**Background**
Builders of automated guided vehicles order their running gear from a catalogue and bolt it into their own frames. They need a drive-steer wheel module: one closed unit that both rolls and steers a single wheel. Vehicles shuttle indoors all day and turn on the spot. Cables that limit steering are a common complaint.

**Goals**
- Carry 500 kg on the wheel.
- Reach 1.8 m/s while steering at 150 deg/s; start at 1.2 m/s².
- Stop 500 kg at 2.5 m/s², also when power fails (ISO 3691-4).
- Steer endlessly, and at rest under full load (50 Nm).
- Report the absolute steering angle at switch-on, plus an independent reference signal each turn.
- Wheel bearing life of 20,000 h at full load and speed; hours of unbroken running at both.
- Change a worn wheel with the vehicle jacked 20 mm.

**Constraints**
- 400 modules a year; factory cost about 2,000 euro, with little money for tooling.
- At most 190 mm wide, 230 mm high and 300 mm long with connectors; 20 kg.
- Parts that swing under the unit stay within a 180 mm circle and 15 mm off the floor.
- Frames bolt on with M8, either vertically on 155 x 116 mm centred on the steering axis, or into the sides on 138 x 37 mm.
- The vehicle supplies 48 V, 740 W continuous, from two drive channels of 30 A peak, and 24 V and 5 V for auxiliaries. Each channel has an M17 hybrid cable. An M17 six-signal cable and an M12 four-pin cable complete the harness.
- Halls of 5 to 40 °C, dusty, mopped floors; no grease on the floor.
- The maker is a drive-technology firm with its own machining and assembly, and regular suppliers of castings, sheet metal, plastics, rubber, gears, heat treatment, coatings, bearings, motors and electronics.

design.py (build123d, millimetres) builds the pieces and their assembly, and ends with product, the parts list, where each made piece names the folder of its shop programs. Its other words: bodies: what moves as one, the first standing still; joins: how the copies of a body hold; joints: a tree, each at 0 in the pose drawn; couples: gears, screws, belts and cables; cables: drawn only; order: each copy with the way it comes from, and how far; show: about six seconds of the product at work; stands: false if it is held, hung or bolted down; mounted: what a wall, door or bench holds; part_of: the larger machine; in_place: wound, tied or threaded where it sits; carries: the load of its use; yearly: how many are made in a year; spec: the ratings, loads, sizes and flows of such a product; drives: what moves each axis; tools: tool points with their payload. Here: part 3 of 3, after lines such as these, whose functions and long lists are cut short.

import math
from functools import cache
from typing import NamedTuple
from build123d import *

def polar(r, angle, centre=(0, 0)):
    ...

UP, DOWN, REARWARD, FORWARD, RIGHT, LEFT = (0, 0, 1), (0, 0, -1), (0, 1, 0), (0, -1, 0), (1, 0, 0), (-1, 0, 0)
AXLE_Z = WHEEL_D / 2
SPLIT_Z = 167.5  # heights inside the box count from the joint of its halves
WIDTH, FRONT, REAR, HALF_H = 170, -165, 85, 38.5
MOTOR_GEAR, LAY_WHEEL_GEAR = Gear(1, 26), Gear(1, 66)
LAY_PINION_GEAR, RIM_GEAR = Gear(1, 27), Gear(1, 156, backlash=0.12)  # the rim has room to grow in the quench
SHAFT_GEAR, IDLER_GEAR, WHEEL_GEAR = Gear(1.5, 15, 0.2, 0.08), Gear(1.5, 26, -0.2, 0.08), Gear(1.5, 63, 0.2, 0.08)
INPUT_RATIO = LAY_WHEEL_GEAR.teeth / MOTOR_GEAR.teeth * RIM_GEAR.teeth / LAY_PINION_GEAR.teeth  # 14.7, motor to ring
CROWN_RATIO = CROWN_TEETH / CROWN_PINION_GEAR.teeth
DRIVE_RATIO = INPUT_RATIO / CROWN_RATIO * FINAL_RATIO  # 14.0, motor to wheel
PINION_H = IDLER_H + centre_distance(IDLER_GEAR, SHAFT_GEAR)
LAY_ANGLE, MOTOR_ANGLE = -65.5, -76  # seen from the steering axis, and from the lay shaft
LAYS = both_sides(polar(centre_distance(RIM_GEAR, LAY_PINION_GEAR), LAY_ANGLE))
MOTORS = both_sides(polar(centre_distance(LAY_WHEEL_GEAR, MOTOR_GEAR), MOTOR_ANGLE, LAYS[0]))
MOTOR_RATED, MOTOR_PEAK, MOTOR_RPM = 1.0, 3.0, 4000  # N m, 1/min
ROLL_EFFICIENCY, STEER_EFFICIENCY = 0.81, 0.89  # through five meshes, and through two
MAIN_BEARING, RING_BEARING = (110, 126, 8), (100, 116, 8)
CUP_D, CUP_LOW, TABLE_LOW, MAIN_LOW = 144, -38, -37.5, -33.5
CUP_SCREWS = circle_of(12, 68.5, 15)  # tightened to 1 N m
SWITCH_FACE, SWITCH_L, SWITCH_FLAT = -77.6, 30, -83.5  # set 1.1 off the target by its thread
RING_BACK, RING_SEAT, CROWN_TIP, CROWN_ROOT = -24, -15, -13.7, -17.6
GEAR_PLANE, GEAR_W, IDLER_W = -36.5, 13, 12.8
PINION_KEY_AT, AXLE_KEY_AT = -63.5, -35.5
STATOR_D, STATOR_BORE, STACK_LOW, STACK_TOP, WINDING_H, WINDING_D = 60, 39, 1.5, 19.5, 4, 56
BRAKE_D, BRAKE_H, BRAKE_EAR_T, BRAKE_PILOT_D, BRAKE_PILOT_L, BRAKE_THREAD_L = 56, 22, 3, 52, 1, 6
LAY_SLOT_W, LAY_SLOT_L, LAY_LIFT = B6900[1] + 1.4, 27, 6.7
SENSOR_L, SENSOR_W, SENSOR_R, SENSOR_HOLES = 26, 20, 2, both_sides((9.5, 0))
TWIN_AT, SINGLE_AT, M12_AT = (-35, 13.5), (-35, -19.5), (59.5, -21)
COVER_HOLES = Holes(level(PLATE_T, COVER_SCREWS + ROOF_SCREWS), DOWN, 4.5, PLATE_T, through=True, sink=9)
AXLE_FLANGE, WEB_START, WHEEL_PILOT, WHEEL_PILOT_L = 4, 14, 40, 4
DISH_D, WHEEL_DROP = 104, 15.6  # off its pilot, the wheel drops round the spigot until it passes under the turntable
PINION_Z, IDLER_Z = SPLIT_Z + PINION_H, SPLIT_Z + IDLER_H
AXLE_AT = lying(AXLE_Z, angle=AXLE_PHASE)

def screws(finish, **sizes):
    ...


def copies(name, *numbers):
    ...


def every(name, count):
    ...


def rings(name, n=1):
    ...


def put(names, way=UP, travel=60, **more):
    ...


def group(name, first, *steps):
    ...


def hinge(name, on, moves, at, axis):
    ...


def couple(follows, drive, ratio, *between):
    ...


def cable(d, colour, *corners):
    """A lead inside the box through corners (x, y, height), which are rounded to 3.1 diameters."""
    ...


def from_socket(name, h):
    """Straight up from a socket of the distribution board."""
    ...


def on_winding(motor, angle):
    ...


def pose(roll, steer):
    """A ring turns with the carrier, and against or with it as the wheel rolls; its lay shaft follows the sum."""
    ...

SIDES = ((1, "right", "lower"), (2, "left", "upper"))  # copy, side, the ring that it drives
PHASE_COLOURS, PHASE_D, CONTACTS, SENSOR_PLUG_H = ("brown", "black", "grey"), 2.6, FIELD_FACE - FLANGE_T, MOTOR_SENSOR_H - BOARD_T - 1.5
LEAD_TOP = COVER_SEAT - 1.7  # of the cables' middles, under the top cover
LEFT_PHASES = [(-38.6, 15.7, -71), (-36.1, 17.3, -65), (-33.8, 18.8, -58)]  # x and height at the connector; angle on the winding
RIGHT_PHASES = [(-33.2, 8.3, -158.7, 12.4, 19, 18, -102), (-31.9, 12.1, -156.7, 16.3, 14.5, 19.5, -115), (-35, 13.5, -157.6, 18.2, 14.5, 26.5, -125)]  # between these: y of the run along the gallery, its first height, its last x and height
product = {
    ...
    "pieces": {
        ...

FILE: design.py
        # Class 10.9
        **screws("zinc steel", Wheel="ISO4762 M8x16", Housing="ISO4762 M5x40", Front="ISO4762 M5x40", Shield="ISO4762 M3x16"),
        # Class A2-70
        **screws("stainless steel", Cover="ISO4762 M5x12", Plate="ISO10642 M4x10", Top="ISO10642 M4x10", Flange="ISO4762 M2.5x8", Board="ISO4762 M2.5x10", Sensor="ISO4762 M2.5x6"),
    },
    "bodies": {
        "housing": ["Lower housing-1", "Upper housing-1"],
        "turntable": ["Turntable-1", "Main bearing inner ring-1", "Spacer ring-1", "Gear core-1", *every("Core screw", 4), *every("Core dowel", 2), "Clamp ring-1", *every("Clamp screw", 6),
                      "Magnet holder-3", "Magnet-3", *every("Ring bearing inner ring", 2), "Pinion bearing outer ring-1", "Tail bearing outer ring-1", "Core clip-1", "Idler pin-1",
                      *every("Thrust washer", 2), "Carrier-1", *every("Carrier screw", 4), *every("Toe screw", 2), *every("Carrier dowel", 2), "Carrier cover-1", "Cover seal-1", *every("Cover screw", 4),
                      "Screw plug-1", "Wheel bearing outer ring-1", "Cover bearing outer ring-1", "Circlip-1", "Axle seal-1"],
        "wheel": ["Axle-1", "Wheel gear-1", "Axle key-1", "Axle spacer-1", "Locknut-1", "Wheel bearing inner ring-1", "Cover bearing inner ring-1", "Wheel hub-1", "Tread-1", *every("Wheel screw", 6)],
        "idler": ["Idler-1", "Needle bearing-1"],
        "pinion shaft": ["Pinion shaft-1", "Crown pinion-1", "Pinion collar-1", "Pinion key-1", "Switch target-1", "Target screw-1", "Pinion bearing inner ring-1", "Tail bearing inner ring-1", "Pinion clip-1"],
        **{f"{ring} ring": [f"Crown ring-{n}", f"Ring bearing outer ring-{n}"] for n, _, ring in SIDES},
        **{f"{side} lay shaft": [*(f"{name}-{n}" for name in ("Lay shaft", "Lay pinion", "Lay collar", "Lay hub", "Lay wheel", "Lay clip")),
                                 *copies("Long key", 2 * n - 1, 2 * n), *copies("Lay bearing inner ring", 2 * n - 1, 2 * n)] for n, side, _ in SIDES},
        **{f"{side} rotor": [f"{name}-{n}" for name in ("Motor shaft", "Rotor", "Motor pinion", "Motor bearing inner ring", "Shield bearing inner ring", "Brake disc", "Magnet holder", "Magnet")] for n, side, _ in SIDES},
    },
    "joins": [
        ["Tread-1", "Wheel hub-1", "overmould"],
        ["Warning label-1", "Bottom plate-1", "glue"],
        ["Magnet holder-3", "Gear core-1", "glue"],
        *[[f"Magnet-{n}", f"Magnet holder-{n}", "glue"] for n in (1, 2, 3)],
        ["Target screw-1", "Pinion shaft-1", "glue"],
        ["Locknut-1", "Axle-1", "glue"],
        # The gears run in grease. Liquid sealant beds the guard ring and shuts the faces of both halves, both plates, the cup, the core and the carrier
        ["Guard ring-1", "Lower housing-1", "glue"],
        ["Turntable seal-1", "Bearing cup-1", "press"],
        ["Axle seal-1", "Carrier-1", "press"],
        ["Circlip-1", "Carrier-1", "snap"],
        ["Crown pinion-1", "Pinion shaft-1", "press"],
        ["Lay pinion-1", "Lay shaft-1", "press"],
        ["Lay pinion-2", "Lay hub-2", "press"],
        ["Idler pin-1", "Turntable-1", "press"],
        ["Core clip-1", "Gear core-1", "snap"],
        # The inserts latch in their shells
        ["Red hybrid insert-1", "Twin connector-1", "press"],
        ["Hybrid insert-1", "Twin connector-1", "press"],
        ["Feedback insert-1", "Single connector-1", "press"],
        *[[dowel, "Turntable-1", "press"] for dowel in every("Core dowel", 2)],
        *[[dowel, "Carrier-1", "press"] for dowel in every("Carrier dowel", 2)],
        *[[dowel, "Lower housing-1", "press"] for dowel in every("Housing dowel", 2)],
        *[join for n in (1, 2) for join in (
            [f"Stator-{n}", "Upper housing-1", "glue"], [f"Rotor-{n}", f"Motor shaft-{n}", "glue"], [f"Magnet holder-{n}", f"Motor shaft-{n}", "glue"],
            [f"Motor pinion-{n}", f"Motor shaft-{n}", "press"], [f"Shield bearing inner ring-{n}", f"Motor shaft-{n}", "press"], [f"Ring bearing outer ring-{n}", f"Crown ring-{n}", "glue"],
            [f"Motor bearing outer ring-{n}", "Upper housing-1", "press"], [f"Lay bearing inner ring-{2 * n}", f"Lay shaft-{n}", "press"], [f"Motor seal-{n}", "Upper housing-1", "press"],
            [f"Brake disc-{n}", f"Motor shaft-{n}", "glue"], [f"Lay wheel-{n}", f"Lay hub-{n}", "press"], [f"Lay bearing inner ring-{2 * n - 1}", f"Lay shaft-{n}", "press"])],
    ],
    "joints": [
        hinge("steer", "housing", "turntable", (0, 0, SPLIT_Z + MAIN_LOW + MAIN_BEARING[2] / 2), UP),
        hinge("roll", "turntable", "wheel", (0, 0, AXLE_Z), REARWARD),
        hinge("idler", "turntable", "idler", (0, GEAR_PLANE, IDLER_Z), REARWARD),
        hinge("pinion", "turntable", "pinion shaft", (0, GEAR_PLANE, PINION_Z), REARWARD),
        *[hinge(f"{ring} ring", "turntable", f"{ring} ring", (0, 0, PINION_Z + way * (RING_SEAT - RING_BEARING[2] / 2)), UP) for ring, way in (("lower", 1), ("upper", -1))],
        *[hinge(f"{side} lay shaft", "housing", f"{side} lay shaft", (*LAYS[n - 1], SPLIT_Z), UP) for n, side, _ in SIDES],
        *[hinge(f"{side} motor", "housing", f"{side} rotor", (*MOTORS[n - 1], SPLIT_Z + STACK_TOP / 2), UP) for n, side, _ in SIDES],
    ],
    # Each ring meshes twice: its rim with a lay pinion in the housing, its crown with the pinion in the turntable.
    # The rim's ratio holds for the ring's turn against the housing, which is its own joint plus "steer"; a couple names one joint
    "couples": [
        *[couple(f"{ring} ring", f"{side} lay shaft", -LAY_PINION_GEAR.teeth / RIM_GEAR.teeth, f"Crown ring-{n}", f"Lay pinion-{n}") for n, side, ring in SIDES],
        couple("idler", "roll", -WHEEL_GEAR.teeth / IDLER_GEAR.teeth, "Idler-1", "Wheel gear-1"),
        couple("pinion", "idler", -IDLER_GEAR.teeth / SHAFT_GEAR.teeth, "Pinion shaft-1", "Idler-1"),
        couple("lower ring", "pinion", -1 / CROWN_RATIO, "Crown ring-1", "Crown pinion-1"),
        couple("upper ring", "pinion", 1 / CROWN_RATIO, "Crown ring-2", "Crown pinion-1"),
        *[couple(f"{side} motor", f"{side} lay shaft", -LAY_WHEEL_GEAR.teeth / MOTOR_GEAR.teeth, f"Motor pinion-{n}", f"Lay wheel-{n}") for n, side, _ in SIDES],
    ],
    # The torques are those of both motors after the gearing and its losses; the controller limits the steering's speed.
    # In a stop the losses help: the motors, or the two brakes as they slip, give 104 N m at the wheel, and the brakes hold 98 N m without them.
    # Both motors work on both axes and share their torque between them; each axis names one
    "drives": [
        {"joint": "roll", "by": ["Stator-1", "Rotor-1"], "with": "steer", "brake": True,
         "rated": round(2 * MOTOR_RATED * DRIVE_RATIO * ROLL_EFFICIENCY, 1), "peak": round(2 * MOTOR_PEAK * DRIVE_RATIO * ROLL_EFFICIENCY), "speed": round(6 * MOTOR_RPM / DRIVE_RATIO, -2)},
        {"joint": "steer", "by": ["Stator-2", "Rotor-2"], "with": "roll", "brake": True,
         "rated": round(2 * MOTOR_RATED * INPUT_RATIO * STEER_EFFICIENCY, 1), "peak": round(2 * MOTOR_PEAK * INPUT_RATIO * STEER_EFFICIENCY), "speed": 180},
    ],
    # Supply: the two drive channels, the fuses of all rails and the stop button sit in the vehicle; the button takes away the phases and the brake supply, so both brakes close.
    #   48 V, 10 A rated, 30 A peak, from drive channel 1: twin connector (black insert), three 2.5 mm2 phase leads, right motor
    #   48 V, 10 A rated, 30 A peak, from drive channel 2: twin connector (red insert), three 2.5 mm2 phase leads, left motor
    #   24 V, 0.55 A, from each channel's brake output: its insert, channel cable, distribution board (suppressor), brake lead, brake; it opens at this voltage
    #   5 V, 0.06 A, from each channel: its insert, channel cable, distribution board, sensor cable, its motor's angle sensor
    #   Each channel reads its winding's thermistor through the channel cable and the thermistor lead, and shuts off at 120 C.
    #   5 V, 0.06 A, from the controller: single connector, feedback cable, distribution board, sensor cable, steering sensor
    #   The angle sensors answer by SSI on two RS-422 pairs, in screened cables, with a TVS array on each pair at the sensor board's socket; the three 5 V supplies and their returns are kept apart.
    #   24 V, 0.1 A, from a safe input of the controller: M12 plug, switch cable, proximity switch
    # Each half is wired on the bench. Only the feedback cable crosses their joint, and it is unplugged from the distribution board to part them.
    # The leads end in crimped contacts that latch in the inserts, and in keyed plugs on the boards; these and the runs inside the shells are left out
    "cables": [
        *[cable(PHASE_D, colour, (x, CONTACTS, h), (x, -165, h), on_winding(MOTORS[1], angle)) for colour, (x, h, angle) in zip(PHASE_COLOURS, LEFT_PHASES)],
        *[cable(PHASE_D, colour, (x, CONTACTS, h), (x, y, low), (end, y, high), on_winding(MOTORS[0], angle)) for colour, (x, h, y, low, end, high, angle) in zip(PHASE_COLOURS, RIGHT_PHASES)],
        cable(3, "grey", *from_socket("left channel", LEAD_TOP), (-8.7, -156.4, LEAD_TOP), (-23, -153.9, 17.4), (-37.6, -153.9, 17.4), (-37.6, CONTACTS, 11.9)),
        cable(3, "grey", *from_socket("right channel", LEAD_TOP), (3.1, -148.2, LEAD_TOP), (-2.4, -155.2, 14.3), (-36.1, -155.2, 14.3), (-36.1, CONTACTS, 8.8)),
        cable(2.2, "red", *from_socket("feedback", LEAD_TOP), (-16, -150.9, LEAD_TOP), (-16, -150.9, -15.5), (SINGLE_AT[0], -159.3, -15.5), (SINGLE_AT[0], CONTACTS, -15.5)),
        cable(2, "blue", *from_socket("steering sensor", LEAD_TOP), (0, -SENSOR_W / 2, LEAD_TOP)),
        *[lead for (_, side, _), way, (x, y) in zip(SIDES, (1, -1), MOTORS) for lead in (
            cable(2, "blue", *from_socket(f"{side} sensor", 28.6), (way * 8.8, -150.5, 28.6), (way * 8.8, -150.5, -6.6), (way * 8.8, -145.4, SENSOR_PLUG_H), (x, -145.4, SENSOR_PLUG_H), (x, y - SENSOR_W / 2, SENSOR_PLUG_H)),
            cable(1.4, "white", *from_socket(f"{side} brake", 27.4), (way * 14.2, -152.6, 27.4), (way * 14.2, -152.6, -16), (*polar(BRAKE_D / 2, -90 - way * 55, (x, y)), -16)),
            cable(1.2, "yellow", *from_socket(f"{side} thermistor", 24), on_winding((x, y), -90 - way * 70)))],
        cable(2.4, "black", (0, SWITCH_FACE - SWITCH_L, PINION_H), (0, -116.2, PINION_H), (0, -116.2, -23), (5, -135, -23), (30, -158.9, M12_AT[1]), (M12_AT[0], -158.9, M12_AT[1]), (M12_AT[0], CONTACTS, M12_AT[1])),
    ],
    "order": [
        group("carrier", "Carrier-1",
              put(rings("Wheel bearing"), FORWARD, 70), put("Circlip-1", FORWARD), put("Axle seal-1", REARWARD), put("Axle-1", REARWARD, 100),
              {"put": ["Axle key-1"], "path": [[*(AXLE_AT * Pos(5, 0, -AXLE_KEY_AT)).position - (AXLE_AT * Pos(0, 0, -AXLE_KEY_AT)).position], [0, -60, 0]]},
              put("Wheel gear-1", FORWARD), put("Axle spacer-1", FORWARD), put(rings("Cover bearing"), FORWARD), put("Locknut-1", FORWARD),
              group("cover", "Carrier cover-1", put("Cover seal-1", REARWARD, 20)), put("@cover", FORWARD), put(every("Cover screw", 4), FORWARD, 25), put("Screw plug-1", FORWARD, 25),
              put(every("Carrier dowel", 2), UP, 20),
              group("turntable", "Turntable-1", group("idler", "Idler-1", put("Needle bearing-1", FORWARD, 20)), put("@idler"), put(every("Thrust washer", 2)), put("Idler pin-1", FORWARD, 45),
                    put(every("Core dowel", 2), UP, 20)),
              put("@turntable"), put(every("Carrier screw", 4), UP, 40), put(every("Toe screw", 2), UP, 40)),
        *[group(f"{ring} ring", f"Crown ring-{n}", put(rings("Ring bearing", n), way, 20)) for (n, _, ring), way in zip(SIDES, (DOWN, UP))],
        group("core", "Gear core-1",
              group("pinion shaft", "Pinion shaft-1", put(rings("Tail bearing"), REARWARD, 25), put("Pinion clip-1", UP, 25)), put("@pinion shaft", REARWARD, 135),
              put("Core clip-1", REARWARD, 80), put(rings("Pinion bearing"), FORWARD, 35), put("Pinion collar-1", FORWARD, 30), put("Pinion key-1", DOWN, 10), put("Crown pinion-1", FORWARD, 30),
              put("Switch target-1", FORWARD, 10), put("Target screw-1", FORWARD, 20), put("Magnet holder-3", UP, 15), put("Magnet-3", UP, 10), put("@lower ring", DOWN, 20)),
        group("right lay shaft", "Lay shaft-1", put("Lay pinion-1", DOWN, 20), put(rings("Lay bearing", 1), DOWN, 20)),
        group("left lay shaft", "Lay shaft-2", put(rings("Lay bearing", 3), DOWN, 20)),
        group("right lay wheel", "Lay hub-1", put("Lay wheel-1", DOWN, 25)),
        group("left lay wheel", "Lay hub-2", put("Lay wheel-2", DOWN, 25), put("Lay pinion-2", DOWN, 20)),
        *[group(f"{side} rotor", f"Motor shaft-{n}", put(f"Rotor-{n}", UP, 45), put(rings("Shield bearing", n), DOWN, 30),
                put(f"Magnet holder-{n}", DOWN, 10), put(f"Magnet-{n}", DOWN, 10)) for n, side, _ in SIDES],
        group("upper half", "Upper housing-1",
              *[put(rings("Motor bearing", n), DOWN, 40) for n in (1, 2)], put(every("Motor seal", 2), UP, 20), put(every("Stator", 2), DOWN, 40),
              put("@right rotor", DOWN), put("@left rotor", DOWN), put(every("Motor pinion", 2), UP, 25),
              put(every("Motor wave washer", 2), DOWN, 30), put(every("Motor shield", 2), DOWN, 40),
              *[put([f"Brake-{n}", f"Brake disc-{n}"], DOWN, 30) for n in (1, 2)], put(every("Shield screw", 8), DOWN, 40),
              put(every("Sensor spacer", 4), DOWN, 15), put(every("Sensor board", 2), DOWN, 15), put(every("Sensor screw", 4), DOWN, 20),
              put("Sensor board-3", UP, 20), put(copies("Sensor screw", 5, 6), UP, 20), put(every("Board spacer", 2), UP, 35), put("Distribution board-1", UP, 35), put(every("Board screw", 2), UP, 40),
              put("Twin base-1", FORWARD, 20), put(every("Flange screw", 4), FORWARD, 25), put("Twin connector-1", FORWARD, 20), put(["Red hybrid insert-1", "Hybrid insert-1"], RIGHT, 15)),
        group("cup", "Bearing cup-1", put("Turntable seal-1", DOWN, 15), put(rings("Main bearing"), UP, 20)),
        group("guard", "Guard ring-1", put("Proximity switch-1", FORWARD, 20), put("Switch nut-1", FORWARD, 35)),
        {"put": ["Lower housing-1"]},
        put("@cup", DOWN, 30), put(every("Cup screw", len(CUP_SCREWS)), UP, 40), put(every("Lay wave washer", 2), UP, 40),
        {"put": ["@right lay shaft"], "path": [[0, 0, LAY_LIFT], [*polar(LAY_SLOT_L, LAY_ANGLE + 180), 0], [0, 0, 40]]}, put("@left lay shaft", UP, 40),
        put("@carrier", DOWN, 45), put("Spacer ring-1"), put("@core"), put(every("Core screw", 4)), put("@guard"), *[put(rings("Lay bearing", n), UP, 30) for n in (2, 4)],
        put("@upper ring"), put("Clamp ring-1", UP, 20), put(every("Clamp screw", 6), UP, 20), put(every("Housing dowel", 2), UP, 20),
        put("Single base-1", FORWARD, 20), put(["M12 plug-1", "M12 insert-1"], FORWARD, 20), put(copies("Flange screw", *range(5, 13)), FORWARD, 25),
        put("Single connector-1", FORWARD, 20), put("Feedback insert-1", RIGHT, 15),
        put("@upper half", UP, 80), put(every("Housing screw", 4)), put("Front screw-1", DOWN),
        put(every("Lay collar", 2), UP, 30), put("@right lay wheel", UP, 30), put("@left lay wheel", UP, 30), put(every("Long key", 4), UP, 25), put(every("Lay clip", 2), UP, 15),
        put("Top cover-1", UP, 20), put(every("Top screw", len(COVER_HOLES.at)), UP, 20),
        {"put": ["Bottom plate-1"], "path": [[0, 0, -1.5], [0, -90, 0]]}, put(every("Plate screw", 7), DOWN, 20), put("Warning label-1", FORWARD, 120),
        group("wheel", "Wheel hub-1", {"put": ["Tread-1"], "in_place": "poured"}),
        {"put": ["@wheel"], "path": [[0, WHEEL_PILOT_L + 0.3, 0], [0, 0, -WHEEL_DROP], [0, 36, 0], [0, 0, -40]]}, put(every("Wheel screw", 6), REARWARD, 30),
    ],
    "show": [
        {"move": pose(360, 0), "seconds": 1.5},
        {"move": pose(360, 90), "seconds": 1},
        {"move": pose(720, 90), "seconds": 1.5},
        {"move": pose(900, 360), "seconds": 2.5},
    ],
    "tools": [{"on": "Wheel hub-1", "at": [0, 0, AXLE_Z], "payload_kg": 500}],  # the floor's push passes through the wheel's centre
    "carries": [{"on": ["Tread-1"], "newtons": 4900, "way": list(UP)}],
    # The loads are a stop of 500 kg at 2.5 m/s2, along the wheel or across it, and steering at rest under full load.
    "spec": {"grams": 18000, "size": [WIDTH, None, SPLIT_Z + HALF_H], "volts": 48, "watts": 740, "mates": [["Lower housing-1", "M8"], ["Upper housing-1", "M8"]],
             "loads": [*[{"on": "Tread-1", "newtons": 1250, "way": list(way), "at": [0, 0, 0]} for way in (RIGHT, REARWARD)], {"joint": "roll", "newton_metres": 91}, {"joint": "steer", "newton_metres": 50}]},
}
